Subject: Steel-tracked chassis for our drilling rigs

Hello,

We build small drilling rigs and sell them through dealers. We need a bare hydraulic crawler chassis with steel tracks and adjustable width, about 100 a year. We add the engine, pump, controls and mast. Price matters, but a rig that stands idle costs our customers more, so think of a middle-priced product.

It carries 2,500 kg and should weigh no more than 1,800 kg itself. Travelling, it must pass a 1,400 mm gate and fit a trailer bed 2,750 mm long. Drilling, it must stand at least 350 mm wider. The operator changes the width with the rig on board, without jacks.

Our frame is fixed to a flat top, at least 500 mm wide and 1,100 mm long and no higher than 500 mm, with a way through for hoses. Under the middle we want 220 mm of clear ground.

The loaded rig climbs 30 degrees, parks there with the engine off, turns on the spot, and reaches 1.8 km/h on the level. Our customers work on meadows too, so keep the mean ground pressure under 55 kPa.

For each track we supply 13 litres a minute at 260 bar, and 160 bar for changing the width. Our hoses have G1/2 ends for travel and G3/8 for the width. We can add small drain and control lines.

It lives outdoors, from -20 to 50 °C, in mud and among stones that get into the tracks. It is lashed to the trailer by the chassis. Dealers must be able to change a track, a roller or a travel drive with hand tools.

Regards,
Purchasing, drilling rigs

**Design reasoning**

I size everything at the brief's limits: 2,500 + 1,800 = 4,300 kg, or 42.2 kN. Climbing 30 degrees asks 21.1 kN for the slope and, at a tenth of the load on the ground, 3.7 kN for rolling: 24.8 kN. Turning on the spot is harder on each track. With 1.45 m on the ground and a skid factor of 0.7, the moment is 0.7 × 42.2 × 1.45 / 4 = 10.7 kNm. Over tracks 0.9 m apart that is 11.9 kN, and with rolling 14.0 kN a track.

Ground pressure sets the shoes. At 250 mm wide they give 42.2 / (2 × 0.25 × 1.45) = 58 kPa, too much. At 300 mm they give 49 kPa.

**Finding 400 mm of width inside a narrow frame**

A fixed chassis can't both pass the gate and stand wide, so each track frame slides out 200 mm. The centre frame is only 604 mm across its side plates. Two opposed beams end to end in one sleeve would have 302 mm each, and 102 mm left inside at full reach. I lay them side by side in separate sleeves instead. That costs two more sleeves but leaves 377 mm inside.

Each side has two beams of 100 × 100 × 8 mm hollow section. With half the whole weight on one track, 372 mm outside the sleeve's bearing point, each beam sees 21.1 × 0.372 / 2 = 3.9 kNm. A track that scrapes sideways adds 0.7 × 21.1 = 14.8 kN at the ground, 347 mm below the beams, or 2.6 kNm a beam. At a section modulus of about 80 cm³ that is 81 MPa in all, easy for S355.

The beams slide on acetal strips. Steel on steel would gall in mud, and bronze wants grease; acetal also runs dry. At full reach the mouth then takes 32 kN a beam on about 2,600 mm² of strip, 12 MPa. I allow 20. Shims under the side strips take up what welding does to the two frames.

One 63/35 mm cylinder moves each side. Drawing in is the weak direction: 2,155 mm² × 16 MPa = 34.5 kN. I allow 2 bar lost in each check valve, 0.2 × (2,155 + 3,117) = 1.1 kN, which leaves 33. The scraping asks 14.8 kN and the strips, pressed with 106 kN together, about 0.15 × 106 = 15.9 kN, so 31 kN in all. Should a cylinder pin be drawn, a block under each beam meets a screw in the floor 10 mm past the stroke.

If a hose burst on a side slope, a track frame could slide in and the rig tip. Valves in the rig's circuit can't stop that, as they sit behind the hose. So each cylinder carries two pilot-operated check valves in one body, bolted straight over its ports. They cost more, but shut the oil in at the cylinder. Shut-in oil swells in the sun, so they let it off at 180 bar; 3,117 mm² × 18 MPa = 56 kN still holds the width.

**Pull and speed from 13 litres a minute**

A slow one-speed motor straight on the sprocket would need 2π × 3,550 / 26 = 858 cm³ a turn. Our oil would turn that at 15 rpm, 1.3 km/h, which is too slow. I buy a two-speed piston motor of 20.7 and 10.9 cm³ with a 48.8:1 planetary reducer. At 260 bar and 85% efficiency it gives 3.55 kNm. On the sprocket's 229 mm pitch radius that is 15.5 kN a track, 31 kN together. The small displacement gives about 2 km/h, at roughly half the pull, so slopes are climbed in low speed.

A spring-applied brake sits on the motor shaft. Holding on 30 degrees takes 10.5 kN × 0.229 m = 2.4 kNm at the sprocket, but only 49 Nm there. The sprocket's plane lies within the span of the drum's two bearings. Twelve M14 screws on a 240 mm circle hold the drive, each with 2.5 kN to carry by friction.

**Keeping a steel chain on its wheels**

The chain has 38 links of 135 mm. A 100 mm pitch would need 51, each with its pin, bush and shoe. The sprocket has 21 teeth and the bushes lie in every second gap, so all gaps share the wear over two turns. Its teeth thin from 35 to 25 mm toward the tips, to enter the 44 mm between the links.

Six rollers a side carry 3.5 kN each on flat ground. On a stone, one may take half the machine. Its 30 mm shaft end then sees 10.5 kN × 40 mm, 160 MPa. Floating face seals keep oil in and mud out. Bent guides under the beam catch the chain before it climbs a roller's flange.

The idler needs both adjustment and give. A tensioning screw's thread would rust in the mud, so grease pumped behind a 50 mm plunger does it. In front stands a spring held at 345 mm, which gives 62 mm × 562 N/mm = 35 kN. Full drive in reverse pulls the idler with 2 × 15.5 = 31 kN, so it stays put unless the spring is over a tenth too weak. If mud packs the sprocket, the bushes ride 27.5 mm higher round half a turn, and the idler must yield π × 27.5 / 2 = 43 mm. It has 45 mm. At that stop the spring bears 60 kN and the grease about 306 bar. The plunger's seal is good for 400 bar, which leaves 18 kN for a knock.

**A hundred frames, but thousands of links**

At 100 a year the frames don't repay moulds. They are S355, laser-cut, folded and welded, and flat pieces are shaped to serve left and right. The drive's seat is faced, bored and drilled after welding, because welding moves it.

Links and shoes come to 7,600 of each kind a year, which repays forging dies. They are 42CrMo4, with 5 degrees of draft and machined joints. Roller halves are forged too. Sprockets and idlers, 200 of each, are cast in the same steel and milled. Chain pins, chain bushes and the wheels' shafts are turned and ground. Drives, cylinders, check valves, springs, face seals and lashing rings are bought.

**Hoses, building and service**

No hose is fitted. The ports carry caps or plugs, and the cylinders are reached through a 365 × 535 mm opening in the deck. Each drive takes two G1/2 lines, a G3/8 drain and a G1/4 speed line; each cylinder takes two G3/8 lines.

The frames are welded and machined first. The cylinders go in through the side plates' windows and get their check valves through the deck's opening, since with them they stand 31 mm too high for the windows. Strips, tensioner, rollers, drive and sprocket go onto each side frame, which slides into the centre frame and is pinned to its cylinder. The chain is wound round and closed by a master pin, then the guides and shoes go on. The grease valve faces a 90 mm hole in the side beam.

**Check against the brief**

- Payload 2,500 kg: shown above for the sliding beams, their strips and the rollers' shafts only. The centre frame, the side beams and the welds are still to be worked out, then proved by a load test.
- Mass under 1,800 kg: a rough tally of the pieces gives 1,577 kg, so I quote 1,580; an estimate of 1,400 would be 180 short. To be weighed.
- Gate of 1,400 mm: met, 1,234 mm over the lashing saddles and 1,200 over the tracks.
- 350 mm wider: met, 400 mm.
- Width changed under load: 31 kN against 33 on firm ground, a thin margin that is gone once a track carries 55% of the weight. A larger cylinder must be worked out. To be tested, also in mud.
- Length 2,750 mm: met, 2,408 mm new and 2,458 with the adjuster at its worn end.
- Flat top: met in size, 564 × 1,230 mm at 418 mm, against 500 × 1,100 at no more than 500. The side plates stand 18 mm above it. It has no fixing holes, so how the rig's frame is fastened is still to be agreed. The opening lets the width hoses through, but the box under it is closed toward the drives; their hoses must pass behind the deck, a route still to be drawn.
- Clear ground of 220 mm: met under the centre frame, 262 mm. The motor guards at the rear hang to 126 mm.
- Climbing: met in pull, 24.8 kN against 31; grip and balance with the rig on board are to be tested, balance only after a sum with the rig's centre of gravity, which the buyer must give. Turning: 14.0 against 15.5 a track, to be tested.
- Parking: 49 Nm at each brake. The drive's order must name that holding torque, which it doesn't yet; to be tested.
- Speed: met, 13,000 / (10.9 × 48.8) = 24.4 rpm, or 2.08 km/h before leakage, against 1.8.
- Ground pressure: met, 49 kPa against 55.
- Supply and hose ends: met. The check valves stand 21 mm above the deck with their screws and plugs, and the hoses' ends higher, so the rig's frame must leave them room. In neutral, the rig's control valve must open both width lines to the tank, or the check valves may not close.
- Cold, heat and mud: to be tested. Acetal's growth is under 0.1 mm, against 1.5 mm of play.
- Lashing: four rings of 2,000 daN; the lashing plan is still to be checked.
- Hand tools: met for track, rollers and drives, which are screwed on or closed by the master pin; the machine must be jacked up, and a track or a drive also needs a hoist. A single worn link needs a press.
- Price: not costed; to be worked out before release.

Four weak spots remain. The shoes under the sprocket pass only 1 mm above the floor, so stones there strike the drive; its axis must be raised. The tracks stand 166 mm above the deck, so the rig's frame must rise between them, which the buyer has yet to confirm. The spring reaches 725 MPa at its stop (8 × 60 kN × 128 / π30³) and relies on presetting; its maker must confirm stress and rate. And acetal lies right under the deck's ends, so any welding there must be done before the side frames go in.

design.py (build123d, millimetres) builds the pieces and their assembly, and ends with product, the parts list, where each made piece names the folder of its shop programs. Its other words: bodies: what moves as one, the first standing still; joins: how the copies of a body hold; joints: a tree, each at 0 in the pose drawn; stops: copies that meet at the end of a range; loops: pins that close a linkage; couples: gears, screws, belts and cables; rolls: how it runs on the floor; springs: their two ends; order: each copy with the way it comes from, and how far; show: about six seconds of the product at work; along: threaded on before the wire is fixed; carries: the load of its use; yearly: how many are made in a year; spec: the ratings, loads, sizes and flows of such a product; drives: what moves each axis; tools: tool points with their payload. Part 1 of 3:

FILE: design.py
"""Steel crawler undercarriage with extendable gauge, 2.5 t payload, drawn at its narrowest.

x runs across, y forward from the sprocket axis, z up. On a side frame, u runs outward from the middle of its track.
"""
import functools
import math

from build123d import *


LEFT, RIGHT = -1, 1
SIDES = BOTH = (LEFT, RIGHT)
TRACK_X, GAUGE_STROKE = 450, 200
AXLE_Z, IDLER_Y, IDLER_Z = 280, 1876, 290

# Chain: 135 mm pitch, with the usual 99 x 72 x 43.4 pattern of M12 shoe bolts
PITCH, LINKS = 135, 38
PIN_D, PIN_L, BUSH_D, BUSH_BORE = 22, 118, 35, 22.4
PRESS, BALL_PRESS = 0.06, 0.02  # interference of the pressed fits
RAIL, SEAT = 44, 30  # from the pins to the running face, and to the shoe
LINK_IN, LINK_STEP, LINK_OUT, LINK_BULGE, LINK_PLAY = 22, 38.5, 56, 60, 1
LINK_LAP = (36, 99)  # up to and from where a link laps its neighbours
PANEL_X, PANEL_Z, PANEL_Y, PIN_RING_R = 50, -32, 112, 19  # the sunk panel of a link's outer face, between rail, bolt pad and pin
BUSH_L, MASTER_BUSH_L, COUNTERBORE_D, COUNTERBORE_X = 82, 2 * LINK_STEP - LINK_PLAY, 36, 43  # a bush stands into the counterbores of the next links
CHAIN_SEAL_D, CHAIN_SEAL_BORE, CHAIN_SEAL_T, MASTER_SEAL_T = 32, 21.4, 2.4, 6  # free sizes; they grip the pin, and the bush's ends squeeze them by a sixth
BUSH_BOSS_R, PIN_BOSS_R, FORGE_DRAFT, FORGE_STOCK = 26, 22, 5, 3
CAST_DRAFT, CAST_STOCK = 1.5, 3
SHOE_BOLTS = [(36, 46), (49.5, 89.4)]
BOLT_HOLE, NUT_SEAT = 12.5, 16
NUT_FLATS, NUT_H, NUT_WALL = 18, 10, 11  # a square nut's corners meet the window's end wall, so it needs no spanner
WINDOW_Y, WINDOW_H, WINDOW_R, WINDOW_CORNER = (SHOE_BOLTS[0][1] - NUT_WALL, SHOE_BOLTS[1][1] + NUT_WALL), 34, 10.5, 3.2
MASTER_HEAD_D, MASTER_HEAD_L, MASTER_D, MASTER_LAND, MASTER_GRIP = 30, 4, PIN_D - 0.1, 16, 2 * LINK_OUT + 0.3

SHOE_W, SHOE_T, GROUSER_H, GROUSER_TOP, GROUSER_FOOT = 300, 6, 14, 7, 11
GROUSER_AT, SHOE_HEEL = (16, 67.7, 119), 8
LIP_TOP, LIP_UNDER = [(127, 36), (138, 30), (146, 27.3), (153, 22.5)], [(151.5, 17), (145, 21.5), (136, 24.5), (122, 30)]
SLOT_W, SLOT_L = 18, (42, 66)
NOTCH_X, NOTCH_W, NOTCH_Y, NOTCH_R = 39, 38, 125, 7

# Sprocket: the bushes lie in every second gap
TEETH, SPROCKET_T, TIP_R, GAP_R, FLANK = 21, 35, 239, 18.5, 30
TAPER_R, TIP_T = 215, 25  # the teeth thin toward their tips, which leads them in between the links
PITCH_R = PITCH / 2 / math.sin(math.tau / TEETH)
WEB_T, WEB_R, SEAT_R = 20, 185, 156

# Travel drive: frame spigot 200 with 12 x M14 on 240, sprocket spigot 240 with 12 x M14 on 272
FRAME_SPIGOT, FRAME_PCD, DRUM_SPIGOT, DRUM_PCD, DRIVE_SCREWS = 200, 240, 240, 272, 12
MOUNT_U, DRIVE_FLANGE_T, VALVE_U, VALVE_FACE_U = -90, 20, -130, -215
DRUM_D, COVER_U, COVER_T, COVER_PCD, COVER_SINK = 235, 121, 13, 214, 7
COVER_PLUGS, COVER_PLUG_D, COVER_PLUG_SINK = [(80, 15), (40, 105), (80, 195)], 10, 4
SEAL_U, MAIN_BEARING_U, MAIN_BEARING_W, SPINDLE_R, SPINDLE_END = -63, (-48, 4), 22, 75, 40
MODULE, RING_TEETH, SUN_TEETH = 2, 95, (13, 19)  # first and second stage
RING_R = MODULE * RING_TEETH / 2
SUN_R = [MODULE * n / 2 for n in SUN_TEETH]
PLANET_R = [(RING_R - r) / 2 for r in SUN_R]
ORBIT_R = [RING_R - r for r in PLANET_R]
PLANET_U, PLANET_W, POST_R, MESH_GAP = (94, 42), (22, 36), (11, 15), 0.3
CARRIER_RATIO = -RING_R / SUN_R[1]
MOTOR_RATIO = CARRIER_RATIO - RING_R / SUN_R[0] * (1 - CARRIER_RATIO)
BARREL_R, MOTOR_ROOM_R, BRAKE_ROOM_R, BRAKE_U, BRAKE_LEAF = 42, 52, 62, -85, 3
BRAKE_SPRING_R, BRAKE_SPRING_L = 53, 20
PILOT_PORT_D, PORT_D, MAIN_PORT_D, PORT_DEEP, GALLERY_D = 13.2, 16.7, 21, 12, 10  # G1/4, G3/8 and G1/2
VALVE_FRONT, DRAIN_PORT = 78, (58, 14)
MAIN_PORTS, PILOT_PORT = [(24, -175), (-24, -175)], (0, -200)
VALVE_PLATE_T, VALVE_SCREWS = 20, [(62 * a, 64 * b) for a in BOTH for b in BOTH]

# Side beam
BEAM_HALF, BEAM_T, BEAM_BEND_R, BEAM_TOP, BEAM_FOOT = 140, 8, 12, 410, 196
BEAM_REAR, BEAM_FRONT, NOSE_Y, NOSE_Z = 268, 1865, 1910, (240, 358)
FORK_Y, FORK_HALF = 1570, 97
CAP_REAR, CAP_FRONT, CAP_HALF, CAP_T = 1455, 1840, 132, 12
ACCESS_Y, ACCESS_Z, ACCESS_D = 1035, 312, 90
FLANGE_IN, FLANGE_OUT, FLANGE_T = 82, 155, 15
FLANGE_Z = BEAM_FOOT - FLANGE_T
END_T, END_IN, END_H, END_Z = 20, -245, 250, 288
END_Y = BEAM_REAR - END_T
MOTOR_PLATE_T, MOTOR_PLATE_STOCK, MOTOR_SEAT_D, TENON = 20, 2, 274, (14, 100)  # the seat is faced into the plate; its tenon stands in the end plate
GUARD_R, GUARD_T, GUARD_RIM, GUARD_LEAN = 148, 6, -233, 10
GUARD_LEG = (END_Y - (GUARD_R + GUARD_T) * math.sin(math.radians(GUARD_LEAN))) / math.cos(math.radians(GUARD_LEAN))
TAB_W, TAB_L, TAB_T, TAB_SET, TAB_ALONG = 25, 28, 8, 10, 105
GUSSET_T, GUSSET_Z, GUSSET_TOE, GUSSET_KNEE, GUSSET_REACH = 12, 103, 125, (-45, 224), 60
BULKHEAD_Y, BULKHEAD_T, DIAPHRAGM_T, DIAPHRAGM_HOLE, DIAPHRAGM_FOOT, LUG_RIB_T = 990, 20, 8, 166, 188, 12
ROOT_RIB_RELIEF = (20, 12)
LABEL_Y, LABEL_Z, LABEL_SIZE, RIVET_D, RIVET_L, RIVET_PLAY, RIVET_EDGE = 583, 308, (192, 115, 1), 3, 8, 0.5, 7
LABEL_RIVETS = [(a * (LABEL_SIZE[0] / 2 - RIVET_EDGE), b * (LABEL_SIZE[1] / 2 - RIVET_EDGE)) for a in BOTH for b in BOTH]
PAD_U, PAD_SIZE = 126, (48, 84, 8)
RING_Y, RING_Z, RING_WIRE, RING_BAR, RING_CORNER, RING_SIDE = (370, 1420), 338, 14, 32, 17, 35
SADDLE_W, SADDLE_SLOT, SADDLE_R, SADDLE_FOOT, SADDLE_RISE = 30, 16, 18, 24, 9
M14_HOLE, M12_HOLE = 15.5, 13.5

# Bottom rollers
ROLLER_Y = [365 + 235 * k for k in range(6)]
ROLLER_D, ROLLER_FLANGE_D, ROLLER_WAIST_D, ROLLER_HALF, ROLLER_TREAD = 110, 134, 84, 76, (19, 63)
GROUND_Z = SEAT + SHOE_T + GROUSER_H
ROLLER_Z = GROUND_Z + RAIL + ROLLER_D / 2
JOURNAL_D, JOURNAL_PLAY, JOURNAL_HALF, STUB_D, SHAFT_HALF = 35, 0.15, 62.5, 30, 122  # pressing its bush in takes 0.05 of the play
BEARING_BUSH_D, BEARING_BUSH_L, THRUST_D, THRUST_T, END_PLAY, OIL_ROOM_D = 42, 35, 46, 3, 0.3, 65
BUSH_SEAT_U = (JOURNAL_HALF - END_PLAY - BEARING_BUSH_L, JOURNAL_HALF - END_PLAY - THRUST_T)
BACKING_D, BACKING_BORE, BACKING_SEAT = 68, 62, 5
FACE_SEAL_D, FACE_SEAL_BORE, FACE_SEAL_L, TORIC_D, TORIC_CORD, TORIC_AT = 54, 38, 10, 48.4, 6.2, 6.5
POCKET_L, POCKET_RAMP, POCKET_LIP, POCKET_LIP_L = 11, 10, 0.5, 1.2  # the housing of a floating face seal: depth, angle of the ramp, height and length of the lip
STUB_PLAY, O_RING_U, O_RING_CORD, O_GROOVE_D, O_GROOVE_W = 0.04, 94, 2.5, 26, 3.4
CROSS_PIN_D, CROSS_PIN_L, CROSS_PIN_U, CROSS_PIN_X = 6, 60, 104, 9  # it passes beside the oil way
COLLAR_U, COLLAR_W, COLLAR_R, EAR_HALF, EAR_T, EAR_HOLE, ROLLER_SCREW_U = 77, 40, FLANGE_Z - ROLLER_Z, 60, 20, 47, 100
COLLAR_PARTING, COLLAR_STOCK, COLLAR_FACE_DRAFT = COLLAR_R - EAR_T / 2, 1.1, 3
SEAL_FACE_U = (ROLLER_HALF + COLLAR_U) / 2
OIL_HOLE_U, OIL_PLUG_D, OIL_PLUG_L, OIL_PLUG_TAP = 22, 10, 8, 12

# Chain guides
MIDDLE, FRONT = 0, 1
GUIDE_Y, GUIDE_BOTTOM = (ROLLER_Y[2], 1735), (60, 90)  # the front guides clear the shoes' lips where a taut chain climbs to the idler
GUIDE_HALF, GUIDE_TOE, GUIDE_CORNER, GUIDE_T, GUIDE_BEND_R = 130, 95, 50, 8, 12
GUIDE_FOOT, GUIDE_NOTCH, GUIDE_NOTCH_Z, GUIDE_SCREW, GUIDE_RIB_Y = 150, 62, 110, (122, 102), 72
GUIDE_BAR, GUIDE_BAR_LEAD = 18, 60  # square bar, 4 off the links, and the mitre of its ends

# Top roller
TOP_Y, TOP_Z, TOP_D, TOP_FLANGE_D, TOP_HALF = 910, 454, 68, 82, 62
BRACKET_U, BRACKET_T, BRACKET_R, BRACKET_HEEL = -108, 20, 38, 72
BALL_BORE, BALL_D, BALL_W, BALL_U, TOP_CAP_T = 20, 47, 14, 34, 8  # bearing 6204

# Idler and tensioner
IDLER_R, IDLER_FLANGE_R, IDLER_HALF, IDLER_FLANGE_HALF, IDLER_RIM_R = 160, 180, 52, 19, 145
IDLER_CREST_HALF = 13  # as cast: the flange's sides slope toward its crest, which leads it in between the links
IDLER_HUB_R, IDLER_WEB_HALF, IDLER_THROAT_D, IDLER_CORE_R = 50, 8, 62, 26
IDLER_HOLES, IDLER_HOLE_D = [(115 * math.cos(k * math.tau / 6), 115 * math.sin(k * math.tau / 6)) for k in range(6)], 9  # it is screwed to the mill's table by these
IDLER_GROW = 5  # its shaft, bushes and seals are those of a roller, so much larger in radius
HUB_SEAT_D, HUB_SEAT_U, HUB_D, HOLDER_D, IDLER_SHAFT_HALF = 72, 22, 80, 76, 126
BLOCK_U, BLOCK_W, BLOCK_H, BLOCK_NOSE, BLOCK_TAIL, BLOCK_SCREW, BLOCK_LEAD = 96, 35, 70, 35, 205, 18, 3
SLIDE_RAIL_Y, SLIDE_RAIL, SLIDE_PLAY, SLIDE_LEAD = (1570, 1890), (35, 15), 0.5, 30
YOKE_T, YOKE_D, YOKE_HOLE, ADJUST = 25, 140, 50, 50
RECOIL = 45  # lets the bushes ride over the tips of a packed sprocket, which takes 43
SPRING_WIRE, SPRING_D, SPRING_L, SPRING_FREE, SPRING_COILS = 30, 158, 345, 407, 7  # 35 kN as fitted, against 31 from the drive in reverse; 60 kN at the stop
SEAT_T, PILOT_D, PILOT_L, CUP_D, CUP_FLOOR, SOCKET_FLOOR = 12, 96, 45, 80, 20, 28  # heights from the face that the spring stands on
TIE_D, TIE_L, TIE_DEEP, STOP_TUBE_D, STOP_TUBE_T = 20, 355, 30, 32, 5
GREASE_D, GREASE_BORE, GREASE_L, GREASE_BASE, GREASE_SCREW, VALVE_D, VALVE_L, VALVE_SEAT = 75, 50, 265, 35, 20, 16, 10, 35  # 310 bar at the stop
WIPER_SEAT, SEAL_GROOVE, GUIDE_GROOVE = (60, 0, 7), (60, 11, 19), (53, 24, 39)  # diameter, and depths from the cylinder's mouth
BLOCK_TAP, GREASE_TAP = (24, 30), (19, 24)  # tapped and drilled depth
STOP_TUBE_L = SPRING_L - 2 * PILOT_L - RECOIL
YOKE_Y = IDLER_Y - BLOCK_TAIL - YOKE_T
SPRING_Y = YOKE_Y - SEAT_T - SPRING_L
TIE_NUT_Y = SPRING_Y + SPRING_L - SOCKET_FLOOR
PLUNGER_Y = BULKHEAD_Y + GREASE_BASE + ADJUST
PLUNGER_D, PLUNGER_L, PLUNGER_NOSE, PLUNGER_LEAD = GREASE_BORE - 0.1, SPRING_Y + SOCKET_FLOOR - PLUNGER_Y, 19, 4

# Centre frame
MID_Y, DECK_L, DECK_HALF, DECK_TOP, DECK_T = 915, 1230, 282, 418, 10
OPENING, OPENING_R = (365, 535), 100
CHEEK_T, CHEEK_L, CHEEK_Z = 20, 1244, (262, 436)
FLOOR_T, FLOOR_L, WALL_T = 8, 1250, 8
BOX, BOX_T, BOX_R, BOX_X, BOX_PLAY = 100, 8, 16, (-275, 360), 0.5  # a sliding beam ends 50 inside its side beam
WINDOW_REACH = BEAM_HALF - BEAM_T - BEAM_BEND_R - 1  # its window runs right through the side beam's bend, and is welded all round
STRIP_W, STRIP_T, SHIM_T, SLEEVE_PLAY, STRIP_SINK = 60, 10, 2, 1.5, 19  # the heads of the ISO 10642 M6 screws lie 2.8 under the face
ROOT, TAIL = 0, 1
STRIP_X, STRIP_L, STRIP_SCREWS = (169, -234), (250, 80), ((-105, -40, 25), (-12, 22))  # the root strips end 8 from the collar, for its fillet; their screws lie clear of the end plate
SLEEVE_H = BOX + 2 * STRIP_T + SLEEVE_PLAY
SLEEVE_W = SLEEVE_H + 2 * SHIM_T
SLEEVE_Z = DECK_TOP - DECK_T - SLEEVE_H / 2
FLOOR_TOP = SLEEVE_Z - SLEEVE_H / 2
SLEEVE_OUTER = 533
SLEEVE_INNER = SLEEVE_OUTER - SLEEVE_W - WALL_T
SLEEVE_Y = (-SLEEVE_OUTER, SLEEVE_INNER)  # of the right frame, from the middle; the left frame's lie opposite
WALL_Y = [s * (SLEEVE_OUTER + (SLEEVE_W + WALL_T) * (0.5 - k)) for s in BOTH for k in range(3)]
DIAPHRAGM_Y, ROOT_RIB_Y = ([y + h * (BOX + DIAPHRAGM_T) / 2 for y in SLEEVE_Y] for h in (1, -1))  # one lies on each web of a sliding beam
MOUTH_SIZE = (178, 170, TRACK_X - BEAM_HALF - DECK_HALF - CHEEK_T)
STOP_X, STOP_SIZE, STOP_SPARE, STOP_BOLT_D = -187.5, (8, 50, 8), 10, 12
STOP_BOLT_X = STOP_X + STOP_SIZE[0] / 2 + GAUGE_STROKE + STOP_SPARE + STOP_BOLT_D / 2
NIPPLE_X = (STRIP_X[TAIL] + STRIP_SCREWS[TAIL][1] + GAUGE_STROKE, 265)  # under the tail strip at full gauge, and at the mouth
RAM_Y, RAM_Z, RAM_PIN_X, RAM_PIN_D, EYE_R, EYE_W, LUG_T = 97, 345, 240, 30, 30, 35, 15
RAM_D, RAM_BORE, RAM_ROD, RAM_TUBE, RAM_ROOM, RAM_PORTS, RAM_PORT_H = 75, 63, 35, (45, 405), (65, 372), (80, 362), 50
RAM_NUT_D, RAM_PORT_CLEAR = 42, 7  # the piston's nut and stop collar, and how far it stays from a port's centre at each end of its stroke
CHECK_END, CHECK_W, CHECK_H, CHECK_PORTS, CHECK_TAP = 14, 46, 35, (180, 262), 13  # the check valves' body; it ends so far past the cylinder's ports
CHECK_SCREWS = [(x, s * 15) for x in RAM_PORTS for s in BOTH]
LUG_Y = EYE_W / 2 + 1 + LUG_T / 2
RAM_WINDOW, RAM_PIN_PLAY = 104, 0.3

# DIN 471 circlips by shaft: thickness, groove diameter, mean width, grams
CIRCLIP = {20: (1.2, 19, 2.1, 1.3), 22: (1.2, 21, 2.3, 1.5), 30: (1.5, 28.6, 2.8, 3.3)}

# Grease nipple M6, DIN 71412 A
GREASE_NIPPLE_D, GREASE_NIPPLE_DEEP, GREASE_NIPPLE_AF, GREASE_NIPPLE_BODY, GREASE_NIPPLE_HEAD = 6, 5.5, 7, 3, 6.5
GREASE_NIPPLE_ANGLE, GREASE_NIPPLE_Z, GREASE_NIPPLE_OUT = 0, 3, 0

BASE = (Align.CENTER, Align.CENTER, Align.MIN)
HANGING = (Align.CENTER, Align.CENTER, Align.MAX)


# ---- The chain's run ----

SPROCKET_PHASE = {LEFT: 166, RIGHT: 181}  # where a bush lies on each sprocket, from +y toward +z
LINK_ANGLE = 720 / TEETH


def polar(circle, angle):
    return circle[0] + circle[2] * math.cos(angle), circle[1] + circle[2] * math.sin(angle)


def leaving_angles(circles):
    """Where a band, laid clockwise round circles (a, b, radius), leaves each one. A negative radius is a hollow."""
    return [math.atan2(q[1] - p[1], q[0] - p[0]) + math.acos((p[2] - q[2]) / math.dist(p[:2], q[:2])) for p, q in zip(circles, circles[1:] + circles[:1])]


def chain_line(sag):
    """The line that the pins follow, as (length, circle, first angle, straight's end) for each arc and straight."""
    over_top = TOP_Z + TOP_D / 2 + RAIL + 2.5
    slack = AXLE_Z + PITCH_R - sag
    circles = [(0, AXLE_Z, PITCH_R), (315, slack + 1500, -1500), (TOP_Y, over_top - 1000, 1000), (1540, slack + 1500, -1500),
               (IDLER_Y, IDLER_Z, math.hypot(IDLER_R + RAIL + 0.3, PITCH / 2)), (1685, GROUND_Z + 400, 400), (235, GROUND_Z + 600, 600)]
    angles, line = leaving_angles(circles), []
    for k, circle in enumerate(circles):
        wrap = math.remainder(angles[k - 1] - angles[k] - 1, math.tau) + 1
        goal = polar(circles[(k + 1) % len(circles)], angles[k])
        line += [(wrap * circle[2], circle, angles[k - 1], None), (math.dist(polar(circle, angles[k]), goal), circle, angles[k], goal)]
    return line


def along(line, s):
    s %= sum(stretch[0] for stretch in line)
    for length, circle, angle, goal in line:
        if s <= length:
            return polar(circle, angle - s / circle[2]) if goal is None else tuple(a + (b - a) * s / length for a, b in zip(polar(circle, angle), goal))
        s -= length


@functools.cache
def chain_pins(phase):
    """(y, z) of every pin, the first on the sprocket at that angle. The top run sags until the chain closes."""
    def laid(sag):
        line = chain_line(sag)
        s = start = (line[0][2] - math.radians(phase)) % math.tau * PITCH_R
        pins = [along(line, s)]
        for _ in range(LINKS):
            s += PITCH
            for _ in range(4):
                s += PITCH - math.dist(along(line, s), pins[-1])
            pins.append(along(line, s))
        return pins[:-1], s - start - sum(stretch[0] for stretch in line)

    sag = 10
    for _ in range(4):
        spare = laid(sag)[1]
        sag += spare * 0.1 / (spare - laid(sag + 0.1)[1])
    return laid(sag)[0]


def headings(pins):
    return [math.degrees(math.atan2(b[1] - a[1], b[0] - a[0])) for a, b in zip(pins, pins[1:] + pins[:1])]


def bends(pins):
    way = headings(pins)
    return [math.remainder(way[k] - way[k - 1], 360) for k in range(LINKS)]


# ---- Sketches that several pieces share ----

def band_outline(circles):
    """The face inside a band laid clockwise round circles (a, b, radius)."""
    angles = leaving_angles(circles)
    with BuildSketch() as outline:
        with BuildLine():
            for k, circle in enumerate(circles):
                wrap = (angles[k - 1] - angles[k]) % math.tau
                if circle[2]:
                    ThreePointArc(polar(circle, angles[k - 1]), polar(circle, angles[k] + wrap / 2), polar(circle, angles[k]))
                Line(polar(circle, angles[k]), polar(circles[(k + 1) % len(circles)], angles[k]))
        make_face()
    face = outline.sketch.face()
    return face if face.normal_at().Z > 0 else -face


def outline_of(*points):
    """A polygon that faces +z, whichever way round its corners are given."""
    area = sum(a[0] * b[1] - b[0] * a[1] for a, b in zip(points, points[1:] + points[:1]))
    return Face(Wire.make_polygon(points if area > 0 else points[::-1]))


def half_section(*points):
    """Points (radius, z) as the half section of a round piece."""
    with BuildSketch(Plane.XZ) as section:
        add(outline_of(*points))
    return section.sketch


def circles_at(part, radius, *heights):
    return [e for e in part.edges().filter_by(GeomType.CIRCLE) if abs(e.radius - radius) < 0.05 and any(abs(e.arc_center.Z - z) < 0.01 for z in heights)]


def ring(outside, inside, length, edge=0):
    """A plain ring that stands on z = 0."""
    with BuildPart() as part:
        Cylinder(outside / 2, length, align=BASE)
        if inside:
            Hole(inside / 2)
        if edge:
            chamfer(part.edges().filter_by(GeomType.CIRCLE), edge)
    return part.part


def slab(length, width, thickness):
    with BuildPart() as part:
        Box(length, width, thickness)
    return part.part


def clip_groove(d, z, way=1):
    """The groove for a circlip that bears on the face at z."""
    thick, root = CIRCLIP[d][:2]
    return Pos(0, 0, z if way > 0 else z - thick - 0.1) * ring(d + 2, root, thick + 0.1)


# ---- Track ----

def link_panel(hand):
    """What the die sinks into a link's outer face, with draft; a ring stays standing round the pin."""
    floor, deep = Plane.YZ.offset(hand * PANEL_X), 12
    with BuildPart() as panel:
        extrude(floor * outline_of((0, PANEL_Z), (2 * PITCH, PANEL_Z), (2 * PITCH, 2 * SEAT), (PANEL_Y, 2 * SEAT), (PANEL_Y, 0), (0, 0)), amount=hand * deep, taper=-FORGE_DRAFT)
        with BuildSketch(floor * Pos(PITCH, 0)):
            Circle(PIN_RING_R)
        extrude(amount=hand * deep, taper=FORGE_DRAFT, mode=Mode.SUBTRACT)
    return panel.part


def link_forging(hand):
    """A link as forged: x across, y from its bush to its pin, z toward the shoe. The dies part at the step."""
    top, low = SEAT + FORGE_STOCK - 8, 8 - RAIL - FORGE_STOCK
    side = band_outline([(0, 0, BUSH_BOSS_R), (28, top, 8), (106, top, 8), (PITCH, 0, PIN_BOSS_R), (PITCH - 3, low, 8), (3, low, 8)])
    inner, outer = LINK_STEP + 1, LINK_STEP - 1
    plan = [(LINK_IN, -30), (inner, -30), (inner, LINK_LAP[0] + 1), (47, 42), (LINK_BULGE, 70), (LINK_BULGE, 109), (LINK_OUT, 115), (LINK_OUT, 165), (outer, 165), (outer, 85), (LINK_IN, 55)]
    parting = Plane.YZ.offset(hand * LINK_STEP)
    with BuildPart() as forging:
        extrude(parting * side, amount=24, both=True, taper=FORGE_DRAFT)
        with BuildSketch():
            add(outline_of(*[(hand * x, y) for x, y in plan]))
        extrude(amount=60, both=True, mode=Mode.INTERSECT)
        add(link_panel(hand), mode=Mode.SUBTRACT)
    return forging.part


def link_window(corner=WINDOW_CORNER):
    with BuildSketch() as window:
        with Locations((WINDOW_Y[0], NUT_SEAT)):
            Rectangle(WINDOW_Y[1] - WINDOW_Y[0], WINDOW_H, align=(Align.MIN, Align.MAX))
        fillet(window.vertices().group_by(Axis.Y)[0], WINDOW_R)
        fillet(window.vertices().group_by(Axis.Y)[-1], corner)
    return window.sketch


def track_link(hand):
    with BuildPart() as link:
        add(link_forging(hand))
        split(bisect_by=Plane.XY.offset(SEAT), keep=Keep.BOTTOM)
        split(bisect_by=Plane.XY.offset(-RAIL), keep=Keep.TOP)
        with Locations((hand * (LINK_STEP - LINK_PLAY / 2 + 10), LINK_LAP[0] - 50), (hand * (LINK_STEP + LINK_PLAY / 2 - 10), LINK_LAP[1] + 50)):
            Box(20, 100, 100, mode=Mode.SUBTRACT)
        with BuildSketch(Plane.YZ):
            Circle(BUSH_D / 2)
            with Locations((PITCH, 0)):
                Circle(PIN_D / 2)
            add(link_window())
        extrude(amount=hand * 70, mode=Mode.SUBTRACT)
        with BuildSketch(Plane.YZ * Pos(PITCH, 0)):
            Circle(COUNTERBORE_D / 2)
        extrude(amount=hand * COUNTERBORE_X, mode=Mode.SUBTRACT)
        with Locations(*[(hand * x, y, SEAT) for x, y in SHOE_BOLTS]):
            Hole(BOLT_HOLE / 2, SEAT - NUT_SEAT + 1)
    return link.part


def make_left_chain_link():
    return track_link(LEFT)


def make_right_chain_link():
    return track_link(RIGHT)


def make_chain_bush():
    """It is filled with grease when the chain is pressed together."""
    return ring(BUSH_D + PRESS, BUSH_BORE, BUSH_L, 1)


def make_master_bush():
    """Ends flush with its links, so that the chain's two ends slide together."""
    return ring(BUSH_D + PRESS, BUSH_BORE, MASTER_BUSH_L, 1)


def make_chain_pin():
    return ring(PIN_D + PRESS, 0, PIN_L, 1.5)


def make_master_pin():
    """Slides into the last joint, and is tight only under its head; a circlip keeps it."""
    with BuildPart() as pin:
        Cylinder(MASTER_HEAD_D / 2, MASTER_HEAD_L, align=HANGING)
        Cylinder((PIN_D + PRESS) / 2, MASTER_LAND, align=BASE)
        Cylinder(MASTER_D / 2, MASTER_GRIP + 5, align=BASE)
        chamfer(circles_at(pin, MASTER_D / 2, MASTER_GRIP + 5) + circles_at(pin, MASTER_HEAD_D / 2, -MASTER_HEAD_L), 1)
        add(clip_groove(PIN_D, MASTER_GRIP), mode=Mode.SUBTRACT)
    return pin.part


def shoe_section():
    face, tip = SEAT + SHOE_T, GROUND_Z
    ribs = [p for y in GROUSER_AT for p in ((y - GROUSER_FOOT / 2, face), (y - GROUSER_TOP / 2, tip), (y + GROUSER_TOP / 2, tip), (y + GROUSER_FOOT / 2, face))]
    with BuildSketch() as section:
        add(outline_of((SHOE_HEEL, SEAT), *ribs[1:], *LIP_TOP, *LIP_UNDER))
        fillet([v for v in section.vertices() if abs(v.Y - tip) < 0.01], 1.5)
        fillet([v for v in section.vertices() if abs(v.Y - face) < 0.01 and v.X < GROUSER_AT[2]], 3)
    return section.sketch


def shoe_forging():
    """Triple-grouser bar with a lip that tucks under the next shoe; its ends have draft."""
    low = LIP_UNDER[0][1]
    lean = math.tan(math.radians(FORGE_DRAFT)) * (GROUND_Z - low)
    with BuildPart() as forging:
        extrude(Plane.YZ * shoe_section(), amount=SHOE_W / 2, both=True)
        with BuildSketch(Plane.XZ):
            for s in BOTH:
                add(outline_of((s * SHOE_W / 2, low), (s * SHOE_W / 2, GROUND_Z), (s * (SHOE_W / 2 - lean), GROUND_Z)))
        extrude(amount=-2 * PITCH, mode=Mode.SUBTRACT)
    return forging.part


def make_track_shoe():
    with BuildPart() as shoe:
        add(shoe_forging())
        with BuildSketch():
            for (x, y), length in zip(SHOE_BOLTS, SLOT_L):
                with Locations((-x, y), (x, y)):
                    Circle(BOLT_HOLE / 2)
                with Locations((0, y)):
                    SlotOverall(length, SLOT_W)  # lets the sprocket push mud out
            with Locations(*[(s * NOTCH_X, NOTCH_Y + 20) for s in BOTH]):
                RectangleRounded(NOTCH_W, 40, NOTCH_R)  # clears the links' bosses
        extrude(amount=GROUND_Z, mode=Mode.SUBTRACT)
    return shoe.part


def sprocket_outline():
    c, s = math.cos(math.radians(FLANK)), math.sin(math.radians(FLANK))
    flank = [(-GAP_R * s, GAP_R * c), (30 * c - GAP_R * s, GAP_R * c + 30 * s)]
    mouth = outline_of(*flank, *[(a, -b) for a, b in flank[::-1]])
    with BuildSketch() as outline:
        Circle(TIP_R)
        with PolarLocations(PITCH_R, TEETH):
            Circle(GAP_R, mode=Mode.SUBTRACT)
            add(mouth, mode=Mode.SUBTRACT)
    return outline.sketch


def sprocket_casting():
    web, bore = WEB_T / 2 + CAST_STOCK, DRUM_SPIGOT / 2 - CAST_STOCK
    hollow = [(0, SPROCKET_T / 2), (WEB_R + 6, SPROCKET_T / 2), (WEB_R, web), (bore, web)]
    taper = [(TAPER_R, SPROCKET_T / 2), (TIP_R, TIP_T / 2), (TIP_R, SPROCKET_T / 2)]
    with BuildPart() as casting:
        extrude(sprocket_outline(), amount=SPROCKET_T / 2, both=True, taper=CAST_DRAFT)
        revolve(half_section(*hollow, (bore - 0.5, 0), *[(r, -z) for r, z in hollow[::-1]]), Axis.Z, mode=Mode.SUBTRACT)
        for s in BOTH:
            revolve(half_section(*[(r, s * z) for r, z in taper]), Axis.Z, mode=Mode.SUBTRACT)
    return casting.part


def make_sprocket():
    with BuildPart() as sprocket:
        add(sprocket_casting())
        with Locations(*[(0, 0, s * (WEB_T + SPROCKET_T) / 2) for s in BOTH]):
            Cylinder(SEAT_R, SPROCKET_T, mode=Mode.SUBTRACT)
        Hole(DRUM_SPIGOT / 2)
        with PolarLocations(DRUM_PCD / 2, DRIVE_SCREWS):
            Hole(M14_HOLE / 2)
    return sprocket.part


# ---- Side frame. Flat pieces lie about z = 0, so that each serves left and right ----

def side_beam(side):
    """An open-bottomed channel, forked at the front for the idler. The sliding beams pass through its inner wall."""
    with BuildPart() as beam:
        with BuildSketch(Plane.XZ.offset(-BEAM_REAR)):
            with Locations((0, BEAM_TOP)):
                RectangleRounded(2 * BEAM_HALF, BEAM_TOP, BEAM_BEND_R + BEAM_T, align=(Align.CENTER, Align.MAX))
            with Locations((0, BEAM_TOP - BEAM_T)):
                RectangleRounded(2 * (BEAM_HALF - BEAM_T), BEAM_TOP, BEAM_BEND_R, align=(Align.CENTER, Align.MAX), mode=Mode.SUBTRACT)
        extrude(amount=BEAM_REAR - NOSE_Y)
        with BuildSketch(Plane.YZ):
            add(outline_of((BEAM_REAR, BEAM_TOP), (BEAM_FRONT, BEAM_TOP), *beam_wall()))
        extrude(amount=BEAM_HALF, both=True, mode=Mode.INTERSECT)
        with BuildSketch(Plane.XY.offset(BEAM_TOP)):
            add(fork_opening())
        extrude(amount=-BEAM_T, mode=Mode.SUBTRACT)
        with BuildSketch(Plane.YZ):
            with Locations((ACCESS_Y, ACCESS_Z)):
                Circle(ACCESS_D / 2)
            with Locations(*[(LABEL_Y + y, LABEL_Z + z) for y, z in LABEL_RIVETS]):
                if side == LEFT:
                    Circle(RIVET_D / 2)
        extrude(amount=side * BEAM_HALF, mode=Mode.SUBTRACT)
        with BuildSketch(Plane.YZ.offset(-side * WINDOW_REACH)):
            add(beam_windows(side, BEAM_TOP))
        extrude(amount=-side * BEAM_HALF, mode=Mode.SUBTRACT)
    return beam.part


def beam_windows(side, top):
    """The windows (y, z) for a side's sliding beams, which lie on their sills for welding."""
    bottom = SLEEVE_Z - BOX / 2
    with BuildSketch() as windows:
        with Locations(*[(MID_Y + side * y, bottom) for y in SLEEVE_Y]):
            Rectangle(BOX + 2 * BOX_PLAY, top - bottom, align=(Align.CENTER, Align.MIN))
        fillet(windows.vertices().group_by(Axis.Y)[0], BOX_R)
    return windows.sketch


def beam_wall():
    """Corners (y, z) of a wall, from under the bend at the front round to its rear foot."""
    return [(BEAM_FRONT, BEAM_TOP - BEAM_T - BEAM_BEND_R - 2), (NOSE_Y, NOSE_Z[1]), (NOSE_Y, NOSE_Z[0]), (BEAM_FRONT, BEAM_FOOT), (BEAM_REAR, BEAM_FOOT)]


def fork_opening():
    with BuildSketch() as opening:
        with Locations((0, FORK_Y)):
            RectangleRounded(2 * FORK_HALF, NOSE_Y - FORK_Y + 50, 15, align=(Align.CENTER, Align.MIN))
    return opening.sketch


def make_left_side_beam():
    return side_beam(LEFT)


def make_right_side_beam():
    return side_beam(RIGHT)


def make_fork_cap():
    with BuildPart() as cap:
        with BuildSketch():
            with Locations((0, CAP_REAR)):
                RectangleRounded(2 * CAP_HALF, CAP_FRONT - CAP_REAR, 5, align=(Align.CENTER, Align.MIN))
            add(fork_opening(), mode=Mode.SUBTRACT)
        extrude(amount=CAP_T / 2, both=True)
    return cap.part


ROLLER_SCREWS = [(ROLLER_SCREW_U, y + s * EAR_HOLE) for y in ROLLER_Y for s in BOTH]
GUIDE_SCREWS = [(GUIDE_SCREW[0], y + s * GUIDE_SCREW[1]) for y in GUIDE_Y for s in BOTH]


def make_roller_flange():
    with BuildPart() as flange:
        with BuildSketch():
            with Locations((FLANGE_IN, BEAM_REAR)):
                Rectangle(FLANGE_OUT - FLANGE_IN, BEAM_FRONT - BEAM_REAR, align=Align.MIN)
        extrude(amount=FLANGE_T / 2, both=True)
        with Locations(*ROLLER_SCREWS, *GUIDE_SCREWS):
            Hole(14 / 2)  # M14
    return flange.part


def make_end_plate():
    with BuildPart() as plate:
        with BuildSketch() as outline:
            with Locations((END_IN, 0)):
                Rectangle(FLANGE_OUT - END_IN, END_H, align=(Align.MIN, Align.CENTER))
            fillet(outline.vertices().group_by(Axis.X)[-1], 15)
            fillet(outline.vertices().group_by(Axis.X)[0], 4)
            with Locations((MOUNT_U + (MOTOR_PLATE_STOCK - MOTOR_PLATE_T) / 2, AXLE_Z - END_Z)):
                Rectangle(MOTOR_PLATE_T + MOTOR_PLATE_STOCK + 0.5, TENON[1] + 0.5, mode=Mode.SUBTRACT)
        extrude(amount=END_T / 2, both=True)
    return plate.part


def guard_corner(radius, along_leg):
    """A point (y, z) of the guard's upper leg, from the sprocket axis."""
    lean = math.radians(GUARD_LEAN)
    return radius * math.sin(lean) + along_leg * math.cos(lean), radius * math.cos(lean) - along_leg * math.sin(lean)


def guard_outline(radius, leg):
    (y0, z0), (y1, z1) = guard_corner(radius, 0), guard_corner(radius, leg)
    with BuildSketch() as outline:
        with BuildLine():
            ThreePointArc((y0, z0), (-radius, 0), (y0, -z0))
            Polyline((y0, -z0), (y1, -z1), (y1, z1), (y0, z0))
        make_face()
    return outline.sketch


def motor_plate_outline():
    lean = math.radians(GUARD_LEAN)
    return guard_outline(GUARD_R, (END_Y - GUARD_R * math.sin(lean)) / math.cos(lean))


def make_motor_plate():
    """z = 0 is the travel drive's seat, which is faced, bored and drilled in the welded frame."""
    with BuildPart() as plate:
        with BuildSketch(Plane.XY.offset(-MOTOR_PLATE_T)):
            add(motor_plate_outline())
            with Locations((END_Y, 0)):
                Rectangle(2 * TENON[0], TENON[1])
        extrude(amount=MOTOR_PLATE_T + MOTOR_PLATE_STOCK)
        Cylinder(MOTOR_SEAT_D / 2, MOTOR_PLATE_STOCK, align=BASE, mode=Mode.SUBTRACT)
        Hole(FRAME_SPIGOT / 2)
        with PolarLocations(FRAME_PCD / 2, DRIVE_SCREWS, 15):
            Hole(M14_HOLE / 2)
    return plate.part


def make_motor_guard():
    with BuildPart() as guard:
        with BuildSketch():
            add(guard_outline(GUARD_R + GUARD_T, GUARD_LEG))
            add(guard_outline(GUARD_R, GUARD_LEG), mode=Mode.SUBTRACT)
            ends = [guard_corner(r, GUARD_LEG) for r in (GUARD_R, GUARD_R + GUARD_T)]
            add(outline_of(*ends, *[(y, -z) for y, z in ends[::-1]]), mode=Mode.SUBTRACT)
        extrude(amount=(MOUNT_U - GUARD_RIM) / 2, both=True)
    return guard.part


def make_guard_tab():
    """Takes an M8 screw of the buyer's motor cover."""
    with BuildPart() as tab:
        with BuildSketch() as outline:
            Rectangle(TAB_L, TAB_W, align=(Align.MIN, Align.CENTER))
            fillet(outline.vertices().group_by(Axis.X)[-1], 4)
        extrude(amount=TAB_T / 2, both=True)
        with Locations((TAB_L - TAB_W / 2, 0)):
            Hole(8 / 2)
    return tab.part


def make_motor_gusset():
    """Ties the motor plate to the end plate, and reaches round the sprocket."""
    plate = MOUNT_U + MOTOR_PLATE_STOCK
    with BuildPart() as gusset:
        with BuildSketch() as outline:
            add(outline_of((plate, END_Y), (plate, GUSSET_TOE), (plate + 12, GUSSET_TOE), GUSSET_KNEE, (GUSSET_REACH, END_Y - 14), (GUSSET_REACH, END_Y)))
            fillet([v for v in outline.vertices() if abs(v.X - GUSSET_KNEE[0]) < 0.01], 30)
        extrude(amount=GUSSET_T / 2, both=True)
    return gusset.part


def beam_inside():
    """What fills the channel, about the tensioner's axis, with its corners cut for the bends."""
    half, low, high = BEAM_HALF - BEAM_T - 0.3, BEAM_FOOT - IDLER_Z, BEAM_TOP - BEAM_T - IDLER_Z
    return outline_of((-half, low), (half, low), (half, high - 15), (half - 15, high), (15 - half, high), (-half, high - 15))


def make_diaphragm():
    """A closed frame round the recoil spring, welded to one web of a sliding beam."""
    with BuildPart() as diaphragm:
        with BuildSketch():
            add(beam_inside())
            Rectangle(2 * FLANGE_IN - 4, 2 * (IDLER_Z - DIAPHRAGM_FOOT))
            Circle(DIAPHRAGM_HOLE / 2, mode=Mode.SUBTRACT)
        extrude(amount=DIAPHRAGM_T / 2, both=True)
    return diaphragm.part


def make_root_rib():
    """Welded to the other web, and open below for a roller and the tips of its screws."""
    with BuildPart() as rib:
        with BuildSketch():
            add(beam_inside())
            Circle(DIAPHRAGM_HOLE / 2, mode=Mode.SUBTRACT)
            Rectangle(DIAPHRAGM_HOLE, IDLER_Z, align=(Align.CENTER, Align.MAX), mode=Mode.SUBTRACT)
            with Locations((0, BEAM_FOOT - IDLER_Z)):
                Rectangle(2 * ROLLER_SCREW_U + ROOT_RIB_RELIEF[0], 2 * ROOT_RIB_RELIEF[1], mode=Mode.SUBTRACT)
        extrude(amount=DIAPHRAGM_T / 2, both=True)
    return rib.part


def make_lug_rib():
    """Backs the cylinder's lugs, and passes over the tensioner; x points outward."""
    with BuildPart() as rib:
        with BuildSketch():
            add(beam_inside())
            add(outline_of((-BEAM_HALF, 15), (-100, 15), (-20, 55), (BEAM_HALF, 73), (BEAM_HALF, -BEAM_HALF), (-BEAM_HALF, -BEAM_HALF)), mode=Mode.SUBTRACT)
        extrude(amount=LUG_RIB_T / 2, both=True)
    return rib.part


def make_spring_bulkhead():
    with BuildPart() as bulkhead:
        extrude(beam_inside(), amount=BULKHEAD_T / 2, both=True)
        with Locations((-GREASE_SCREW, 0), (GREASE_SCREW, 0)):
            Hole(M12_HOLE / 2)
    return bulkhead.part


def make_idler_rail():
    """The block slides on its +z face; its front end is bevelled to lead the block in."""
    length = SLIDE_RAIL_Y[1] - SLIDE_RAIL_Y[0]
    with BuildPart() as rail:
        Box(SLIDE_RAIL[0], length + SLIDE_RAIL[1], SLIDE_RAIL[1], align=(Align.CENTER, Align.MIN, Align.CENTER))
        split(bisect_by=Plane((0, length, 0), z_dir=(0, 1, math.tan(math.radians(SLIDE_LEAD)))), keep=Keep.BOTTOM)
    return rail.part


def make_top_roller_bracket():
    foot = BEAM_TOP - TOP_Z
    with BuildPart() as bracket:
        extrude(band_outline([(-BRACKET_HEEL, foot, 0), (0, 0, BRACKET_R), (BRACKET_R, foot, 0)]), amount=BRACKET_T / 2, both=True)
        Hole(STUB_D / 2)
    return bracket.part


def guide_web(which):
    """Corners (y, z) of a chain guide's web, below its bend."""
    knee, bottom = FLANGE_Z - GUIDE_T - GUIDE_BEND_R, GUIDE_BOTTOM[which]
    return [(GUIDE_HALF, knee), (GUIDE_HALF, bottom + GUIDE_CORNER), (GUIDE_TOE, bottom), (-GUIDE_TOE, bottom), (-GUIDE_HALF, bottom + GUIDE_CORNER), (-GUIDE_HALF, knee)]


def guide_notch():
    """Corners (y, z) of the notch for a roller's collar."""
    return [(GUIDE_NOTCH, 135), (30, GUIDE_NOTCH_Z), (-30, GUIDE_NOTCH_Z), (-GUIDE_NOTCH, 135)]


def chain_guide(which):
    """A bent plate that keeps the chain on the rollers. It is screwed on, so that the roller above it can come out."""
    with BuildPart() as guide:
        with BuildSketch(Plane.XZ):
            with Locations((FLANGE_IN, FLANGE_Z)):
                RectangleRounded(300, 300, GUIDE_BEND_R + GUIDE_T, align=(Align.MIN, Align.MAX))
            with Locations((FLANGE_IN + GUIDE_T, FLANGE_Z - GUIDE_T)):
                RectangleRounded(300, 300, GUIDE_BEND_R, align=(Align.MIN, Align.MAX), mode=Mode.SUBTRACT)
        extrude(amount=GUIDE_HALF, both=True)
        with BuildSketch(Plane.YZ):
            add(outline_of((GUIDE_HALF, FLANGE_Z), *guide_web(which), (-GUIDE_HALF, FLANGE_Z)))
            if which == MIDDLE:
                add(outline_of((-GUIDE_NOTCH, FLANGE_Z), *guide_notch()[::-1], (GUIDE_NOTCH, FLANGE_Z)), mode=Mode.SUBTRACT)
        extrude(amount=GUIDE_FOOT, mode=Mode.INTERSECT)
        with Locations(*[(GUIDE_SCREW[0], s * GUIDE_SCREW[1], FLANGE_Z) for s in BOTH]):
            Hole(M14_HOLE / 2, GUIDE_T)
    return guide.part


def make_chain_guide():
    return chain_guide(MIDDLE)


def make_front_chain_guide():
    return chain_guide(FRONT)


def guide_rib(which):
    web, foot, toe = FLANGE_IN + GUIDE_T, FLANGE_Z - GUIDE_T, GUIDE_BOTTOM[which] + 15
    with BuildPart() as rib:
        extrude(outline_of((web, foot - 14), (web, toe), (web + 10, toe), (GUIDE_FOOT - 4, foot - 10), (GUIDE_FOOT - 4, foot), (web + 14, foot)), amount=GUIDE_T / 2, both=True)
    return rib.part


def make_guide_rib():
    return guide_rib(MIDDLE)


def make_front_guide_rib():
    return guide_rib(FRONT)


def make_guide_bar():
    """Lies inside a guide's lower edge, and meets the links before they can climb a roller's flange. Its +y face is welded on."""
    half, lead = GUIDE_BAR / 2, GUIDE_BAR * math.tan(math.radians(GUIDE_BAR_LEAD))
    with BuildPart() as bar:
        extrude(outline_of((GUIDE_TOE, half), (-GUIDE_TOE, half), (lead - GUIDE_TOE, -half), (GUIDE_TOE - lead, -half)), amount=half, both=True)
    return bar.part


def make_lashing_ring():
    """A bought, closed forging; its straight bar lies along x, inside the saddle."""
    half = RING_BAR / 2 + RING_CORNER
    with BuildPart() as loop:
        with BuildLine() as path:
            for s in BOTH:
                Line((0, 0), (s * RING_BAR / 2, 0))
                RadiusArc((s * RING_BAR / 2, 0), (s * half, -RING_CORNER), s * RING_CORNER)
                Line((s * half, -RING_CORNER), (s * half, -RING_CORNER - RING_SIDE))
            ThreePointArc((-half, -RING_CORNER - RING_SIDE), (0, -RING_CORNER - RING_SIDE - half), (half, -RING_CORNER - RING_SIDE))
        with BuildSketch(Plane.YZ):
            Circle(RING_WIRE / 2)
        sweep(path=path.wire())
    return loop.part


def make_ring_saddle():
    with BuildPart() as saddle:
        with BuildSketch():
            add(band_outline([(-SADDLE_RISE, SADDLE_FOOT, 0), (0, 0, SADDLE_R), (-SADDLE_RISE, -SADDLE_FOOT, 0)]))
            with Locations((-SADDLE_RISE, 0)):
                SlotCenterToCenter(2 * SADDLE_RISE, SADDLE_SLOT, mode=Mode.SUBTRACT)
        extrude(amount=SADDLE_W / 2, both=True)
    return saddle.part


def make_data_plate():
    with BuildPart() as plate:
        with BuildSketch():
            RectangleRounded(*LABEL_SIZE[:2], 3)
            with Locations(*LABEL_RIVETS):
                Circle((RIVET_D + RIVET_PLAY) / 2, mode=Mode.SUBTRACT)
        extrude(amount=LABEL_SIZE[2] / 2, both=True)
    return plate.part


def make_number_pad():
    return slab(*PAD_SIZE)


# ---- Rollers ----

def seal_pocket(mouth, way, grow=0):
    """Corners (radius, z) of a face seal's housing, from its mouth: a lead-in, the lip that keeps the toric in, and the ramp that it rolls on."""
    lip, start = FACE_SEAL_D / 2 + grow, 2 * POCKET_LIP_L
    floor = lip + POCKET_LIP - (POCKET_L - start) * math.tan(math.radians(POCKET_RAMP))
    return [(r, mouth + way * deep) for r, deep in ((lip + 0.7, 0), (lip, 0.7), (lip, POCKET_LIP_L), (lip + POCKET_LIP, start), (floor, POCKET_L))]


def bearing_bore(grow=0):
    """Corners (radius, z) inside a wheel's end: the seal's housing, the room for the thrust faces, and the mouth of the bush's seat."""
    thrust, seat, shoulder = THRUST_D / 2 + grow + 0.5, BEARING_BUSH_D / 2 + grow, BUSH_SEAT_U[1]
    return [*seal_pocket(ROLLER_HALF, -1, grow), (thrust, ROLLER_HALF - POCKET_L), (thrust, shoulder), (seat + 0.5, shoulder), (seat, shoulder - 0.5)]


def make_roller_half():
    """Two are centred on a backing ring, welded waist to waist at z = 0, and hardened as one; bushes and shaft go in from the ends afterwards."""
    tread, waist, flange, room, inner = ROLLER_D / 2 - 0.1, ROLLER_WAIST_D / 2, ROLLER_FLANGE_D / 2, OIL_ROOM_D / 2, BUSH_SEAT_U[0]
    with BuildPart() as half:
        revolve(half_section((BACKING_D / 2, 0), (waist - 4, 0), (waist, 4), (waist, 12), (tread, ROLLER_TREAD[0]), (tread, ROLLER_TREAD[1]), (flange, ROLLER_TREAD[1] + 3), (flange, ROLLER_HALF),
                             *bearing_bore(), (BEARING_BUSH_D / 2, inner), (room - 2, inner), (room, inner - 2), (room, BACKING_SEAT), (BACKING_D / 2, BACKING_SEAT)), Axis.Z)
        chamfer(circles_at(half, flange, ROLLER_HALF), 1)
    return half.part


def make_backing_ring():
    return ring(BACKING_D + PRESS, BACKING_BORE, 2 * BACKING_SEAT - 0.4, 0.8)


def flanged_bush(grow):
    outside, bore = BEARING_BUSH_D / 2 + grow, JOURNAL_D / 2 + grow
    with BuildPart() as bush:
        Cylinder(THRUST_D / 2 + grow, THRUST_T, align=BASE)
        Cylinder(outside + PRESS / 2, BEARING_BUSH_L, align=BASE)
        Hole(bore)
        chamfer(circles_at(bush, outside, BEARING_BUSH_L) + circles_at(bush, bore, 0, BEARING_BUSH_L), 0.8)
    return bush.part


def make_roller_bush():
    return flanged_bush(0)


def thrust_ring(grow):
    """Takes the side thrust from a bush's flange, through the face seal, to the floor of the seal's fixed housing."""
    length, bore = COLLAR_U + POCKET_L - JOURNAL_HALF, STUB_D / 2 + grow + 0.1
    with BuildPart() as thrust:
        Cylinder(THRUST_D / 2 + grow, THRUST_T, align=BASE)
        Cylinder(FACE_SEAL_BORE / 2 + grow - 1, length, align=BASE)
        Hole(bore)
        chamfer(circles_at(thrust, bore, 0, length), 0.5)
    return thrust.part


def make_thrust_ring():
    return thrust_ring(0)


def oiled_shaft(grow, half, pins):
    """A fixed shaft with an oil way to the room between the bushes, closed by an M10 x 1 plug. pins: x of the cross pin at its -z and +z end."""
    journal, stub = (JOURNAL_D - JOURNAL_PLAY) / 2 + grow, (STUB_D - STUB_PLAY) / 2 + grow
    with BuildPart() as shaft:
        Cylinder(journal, 2 * JOURNAL_HALF)
        Cylinder(stub, 2 * half)
        chamfer(circles_at(shaft, stub, -half, half), 1)
        chamfer(circles_at(shaft, journal, -JOURNAL_HALF, JOURNAL_HALF), 0.5)
        with Locations((0, 0, half)):
            Hole(OIL_PLUG_D / 2, OIL_PLUG_TAP)
            Hole(9 / 2, half - OIL_HOLE_U + 3)
        with Locations(Plane.YZ.offset(journal) * Pos(0, OIL_HOLE_U)):
            Hole(4 / 2, journal)
        with Locations(*[Plane.XZ * Pos(x, s * CROSS_PIN_U) for x, s in zip(pins, BOTH)]):
            Hole(CROSS_PIN_D / 2)
    return shaft.part


ROLLER_PINS, IDLER_PINS = (-CROSS_PIN_X, CROSS_PIN_X), (CROSS_PIN_X, CROSS_PIN_X)


def make_roller_shaft():
    """The collars slide on over O-rings; its two cross holes bring their feet into one plane."""
    with BuildPart() as shaft:
        add(oiled_shaft(0, SHAFT_HALF, ROLLER_PINS))
        with Locations(*[(0, 0, s * O_RING_U - O_GROOVE_W / 2) for s in BOTH]):
            add(ring(JOURNAL_D, O_GROOVE_D, O_GROOVE_W), mode=Mode.SUBTRACT)
    return shaft.part

def collar_forging():
    """The dies part through its ears, and close along y."""
    lean, top, ear = math.tan(math.radians(FORGE_DRAFT)), COLLAR_R + COLLAR_STOCK, COLLAR_R - EAR_T
    half = [(EAR_HALF - lean * (top - COLLAR_PARTING), top), (EAR_HALF, COLLAR_PARTING), (EAR_HALF - lean * (COLLAR_PARTING - ear), ear)]
    slope = math.tan(math.radians(COLLAR_FACE_DRAFT))
    ends = [(y, COLLAR_W / 2 + COLLAR_STOCK + slope * (COLLAR_PARTING + COLLAR_R - abs(y - COLLAR_PARTING))) for y in (top, COLLAR_PARTING, -COLLAR_R - 1)]
    with BuildPart() as forging:
        with BuildSketch() as outline:
            add(band_outline([(COLLAR_R + 2, ear, 0), (0, 0, COLLAR_R), (-COLLAR_R - 2, ear, 0)]))
            add(outline_of(*half, *[(-x, y) for x, y in half[::-1]]))
            fillet([v for v in outline.vertices() if abs(abs(v.X) - COLLAR_R - 2) < 0.01], 2.5)
        extrude(amount=2 * COLLAR_W, both=True)
        with BuildSketch(Plane.YZ * Pos(0, COLLAR_W / 2)):
            add(outline_of(*ends, *[(y, -z) for y, z in ends[::-1]]))
        extrude(amount=EAR_HALF, both=True, mode=Mode.INTERSECT)
    return forging.part


def make_roller_collar():
    """Holds one end of a roller's shaft and the fixed half of its face seal; z = 0 faces the roller."""
    with BuildPart() as collar:
        add(collar_forging())
        with Locations((0, COLLAR_R)):
            Box(3 * EAR_HALF, 3 * COLLAR_R, COLLAR_W, align=(Align.CENTER, Align.MAX, Align.MIN), mode=Mode.INTERSECT)
        Hole(STUB_D / 2)
        revolve(half_section((0, 0), *seal_pocket(0, 1), (0, POCKET_L)), Axis.Z, mode=Mode.SUBTRACT)
        chamfer(circles_at(collar, STUB_D / 2, POCKET_L), 1)
        with Locations(Plane.XZ * Pos(CROSS_PIN_X, CROSS_PIN_U - COLLAR_U)):
            Hole(CROSS_PIN_D / 2)
        with Locations(*[Plane.XZ * Pos(s * EAR_HOLE, ROLLER_SCREW_U - COLLAR_U) for s in BOTH]):
            Hole(M14_HOLE / 2)
    return collar.part


def make_top_roller():
    tread, flange = TOP_D / 2, TOP_FLANGE_D / 2
    with BuildPart() as roller:
        revolve(half_section((0, -TOP_HALF), (tread, -TOP_HALF), (tread, -20), (flange, -15), (flange, 15), (tread, 20), (tread, TOP_HALF), (0, TOP_HALF)), Axis.Z)
        Hole(BALL_D / 2 - 4)
        with Locations(*[(0, 0, s * (BALL_U + TOP_HALF / 2)) for s in BOTH]):
            Cylinder((BALL_D - BALL_PRESS) / 2, TOP_HALF, mode=Mode.SUBTRACT)
        chamfer(circles_at(roller, tread, -TOP_HALF, TOP_HALF) + circles_at(roller, BALL_D / 2, -TOP_HALF, TOP_HALF), 1)
    return roller.part


def make_top_roller_shaft():
    """z is u. It is pressed into the bracket up to its collar."""
    back, front, bearing = BRACKET_U - BRACKET_T / 2, BRACKET_U + BRACKET_T / 2, BALL_U + BALL_W
    stub, seat = (STUB_D + PRESS) / 2, BALL_BORE / 2
    with BuildPart() as shaft:
        revolve(half_section((0, back - 8), (stub, back - 8), (stub, front), (20, front), (20, -TOP_HALF - 2), (STUB_D / 2, -TOP_HALF - 2), (STUB_D / 2, -bearing),
                             (seat, -bearing), (seat, bearing + 5), (0, bearing + 5)), Axis.Z)
        chamfer(circles_at(shaft, stub, back - 8) + circles_at(shaft, STUB_D / 2, -bearing) + circles_at(shaft, seat, bearing + 5), 1)
        add(clip_groove(STUB_D, back, -1), mode=Mode.SUBTRACT)
        add(clip_groove(BALL_BORE, bearing + 0.2), mode=Mode.SUBTRACT)
    return shaft.part


def make_top_roller_cap():
    with BuildPart() as cap:
        Cylinder((BALL_D - BALL_PRESS + PRESS) / 2, TOP_CAP_T, align=BASE)
        chamfer(cap.edges().filter_by(GeomType.CIRCLE), 0.8)
        Hole(OIL_PLUG_D / 2)  # M10 x 1
    return cap.part


# ---- Idler and tensioner ----

def idler_casting():
    """Hub, web and flanged rim, with stock on the treads, the flange and the hub's faces."""
    tread, flange, hub = IDLER_R + CAST_STOCK, IDLER_FLANGE_R + CAST_STOCK, IDLER_HALF + CAST_STOCK
    half = [(IDLER_CORE_R + 2, hub), (IDLER_HUB_R, hub), (IDLER_HUB_R + 3, IDLER_WEB_HALF), (IDLER_RIM_R - 3, IDLER_WEB_HALF), (IDLER_RIM_R, IDLER_HALF),
            (tread - 1, IDLER_HALF), (tread, IDLER_FLANGE_HALF + CAST_STOCK), (flange - 1, IDLER_CREST_HALF)]
    with BuildPart() as casting:
        revolve(half_section((IDLER_CORE_R, 0), *half, (flange, 0), *[(r, -z) for r, z in half[::-1]]), Axis.Z)
        fillet([e for r in (IDLER_HUB_R + 3, IDLER_RIM_R - 3) for e in circles_at(casting, r, -IDLER_WEB_HALF, IDLER_WEB_HALF)], 10)
        fillet(circles_at(casting, IDLER_RIM_R, -IDLER_HALF, IDLER_HALF), 4)
    return casting.part


def make_idler():
    half = [(0, IDLER_HALF), (IDLER_R, IDLER_HALF), (IDLER_R, IDLER_FLANGE_HALF), (IDLER_FLANGE_R, IDLER_FLANGE_HALF)]
    with BuildPart() as idler:
        add(idler_casting())
        revolve(half_section(*half, *[(r, -z) for r, z in half[::-1]]), Axis.Z, mode=Mode.INTERSECT)
        Hole(IDLER_THROAT_D / 2)
        with Locations(*IDLER_HOLES):
            Hole(IDLER_HOLE_D / 2)
        with Locations(*[(0, 0, s * (HUB_SEAT_U + IDLER_HALF / 2)) for s in BOTH]):
            Cylinder(HUB_SEAT_D / 2, IDLER_HALF, mode=Mode.SUBTRACT)
        chamfer(circles_at(idler, HUB_SEAT_D / 2, -IDLER_HALF, IDLER_HALF), 1)
    return idler.part


def make_idler_hub():
    """z is u. One is pressed into each side of the idler, which is too large for the lathe, and holds a bush and the turning half of a face seal."""
    seat, end = (HUB_SEAT_D + PRESS) / 2, HUB_SEAT_U + 1
    with BuildPart() as hub:
        revolve(half_section((BEARING_BUSH_D / 2 + IDLER_GROW, end), (seat, end), (seat, IDLER_HALF), (HUB_D / 2, IDLER_HALF), (HUB_D / 2, ROLLER_HALF), *bearing_bore(IDLER_GROW)), Axis.Z)
        chamfer(circles_at(hub, seat, end) + circles_at(hub, HUB_D / 2, ROLLER_HALF), 1)
    return hub.part


def make_idler_bush():
    return flanged_bush(IDLER_GROW)


def make_idler_thrust_ring():
    return thrust_ring(IDLER_GROW)


def make_idler_shaft():
    return oiled_shaft(IDLER_GROW, IDLER_SHAFT_HALF, IDLER_PINS)


HOLDER_BORE = STUB_D + 2 * IDLER_GROW - STUB_PLAY - PRESS
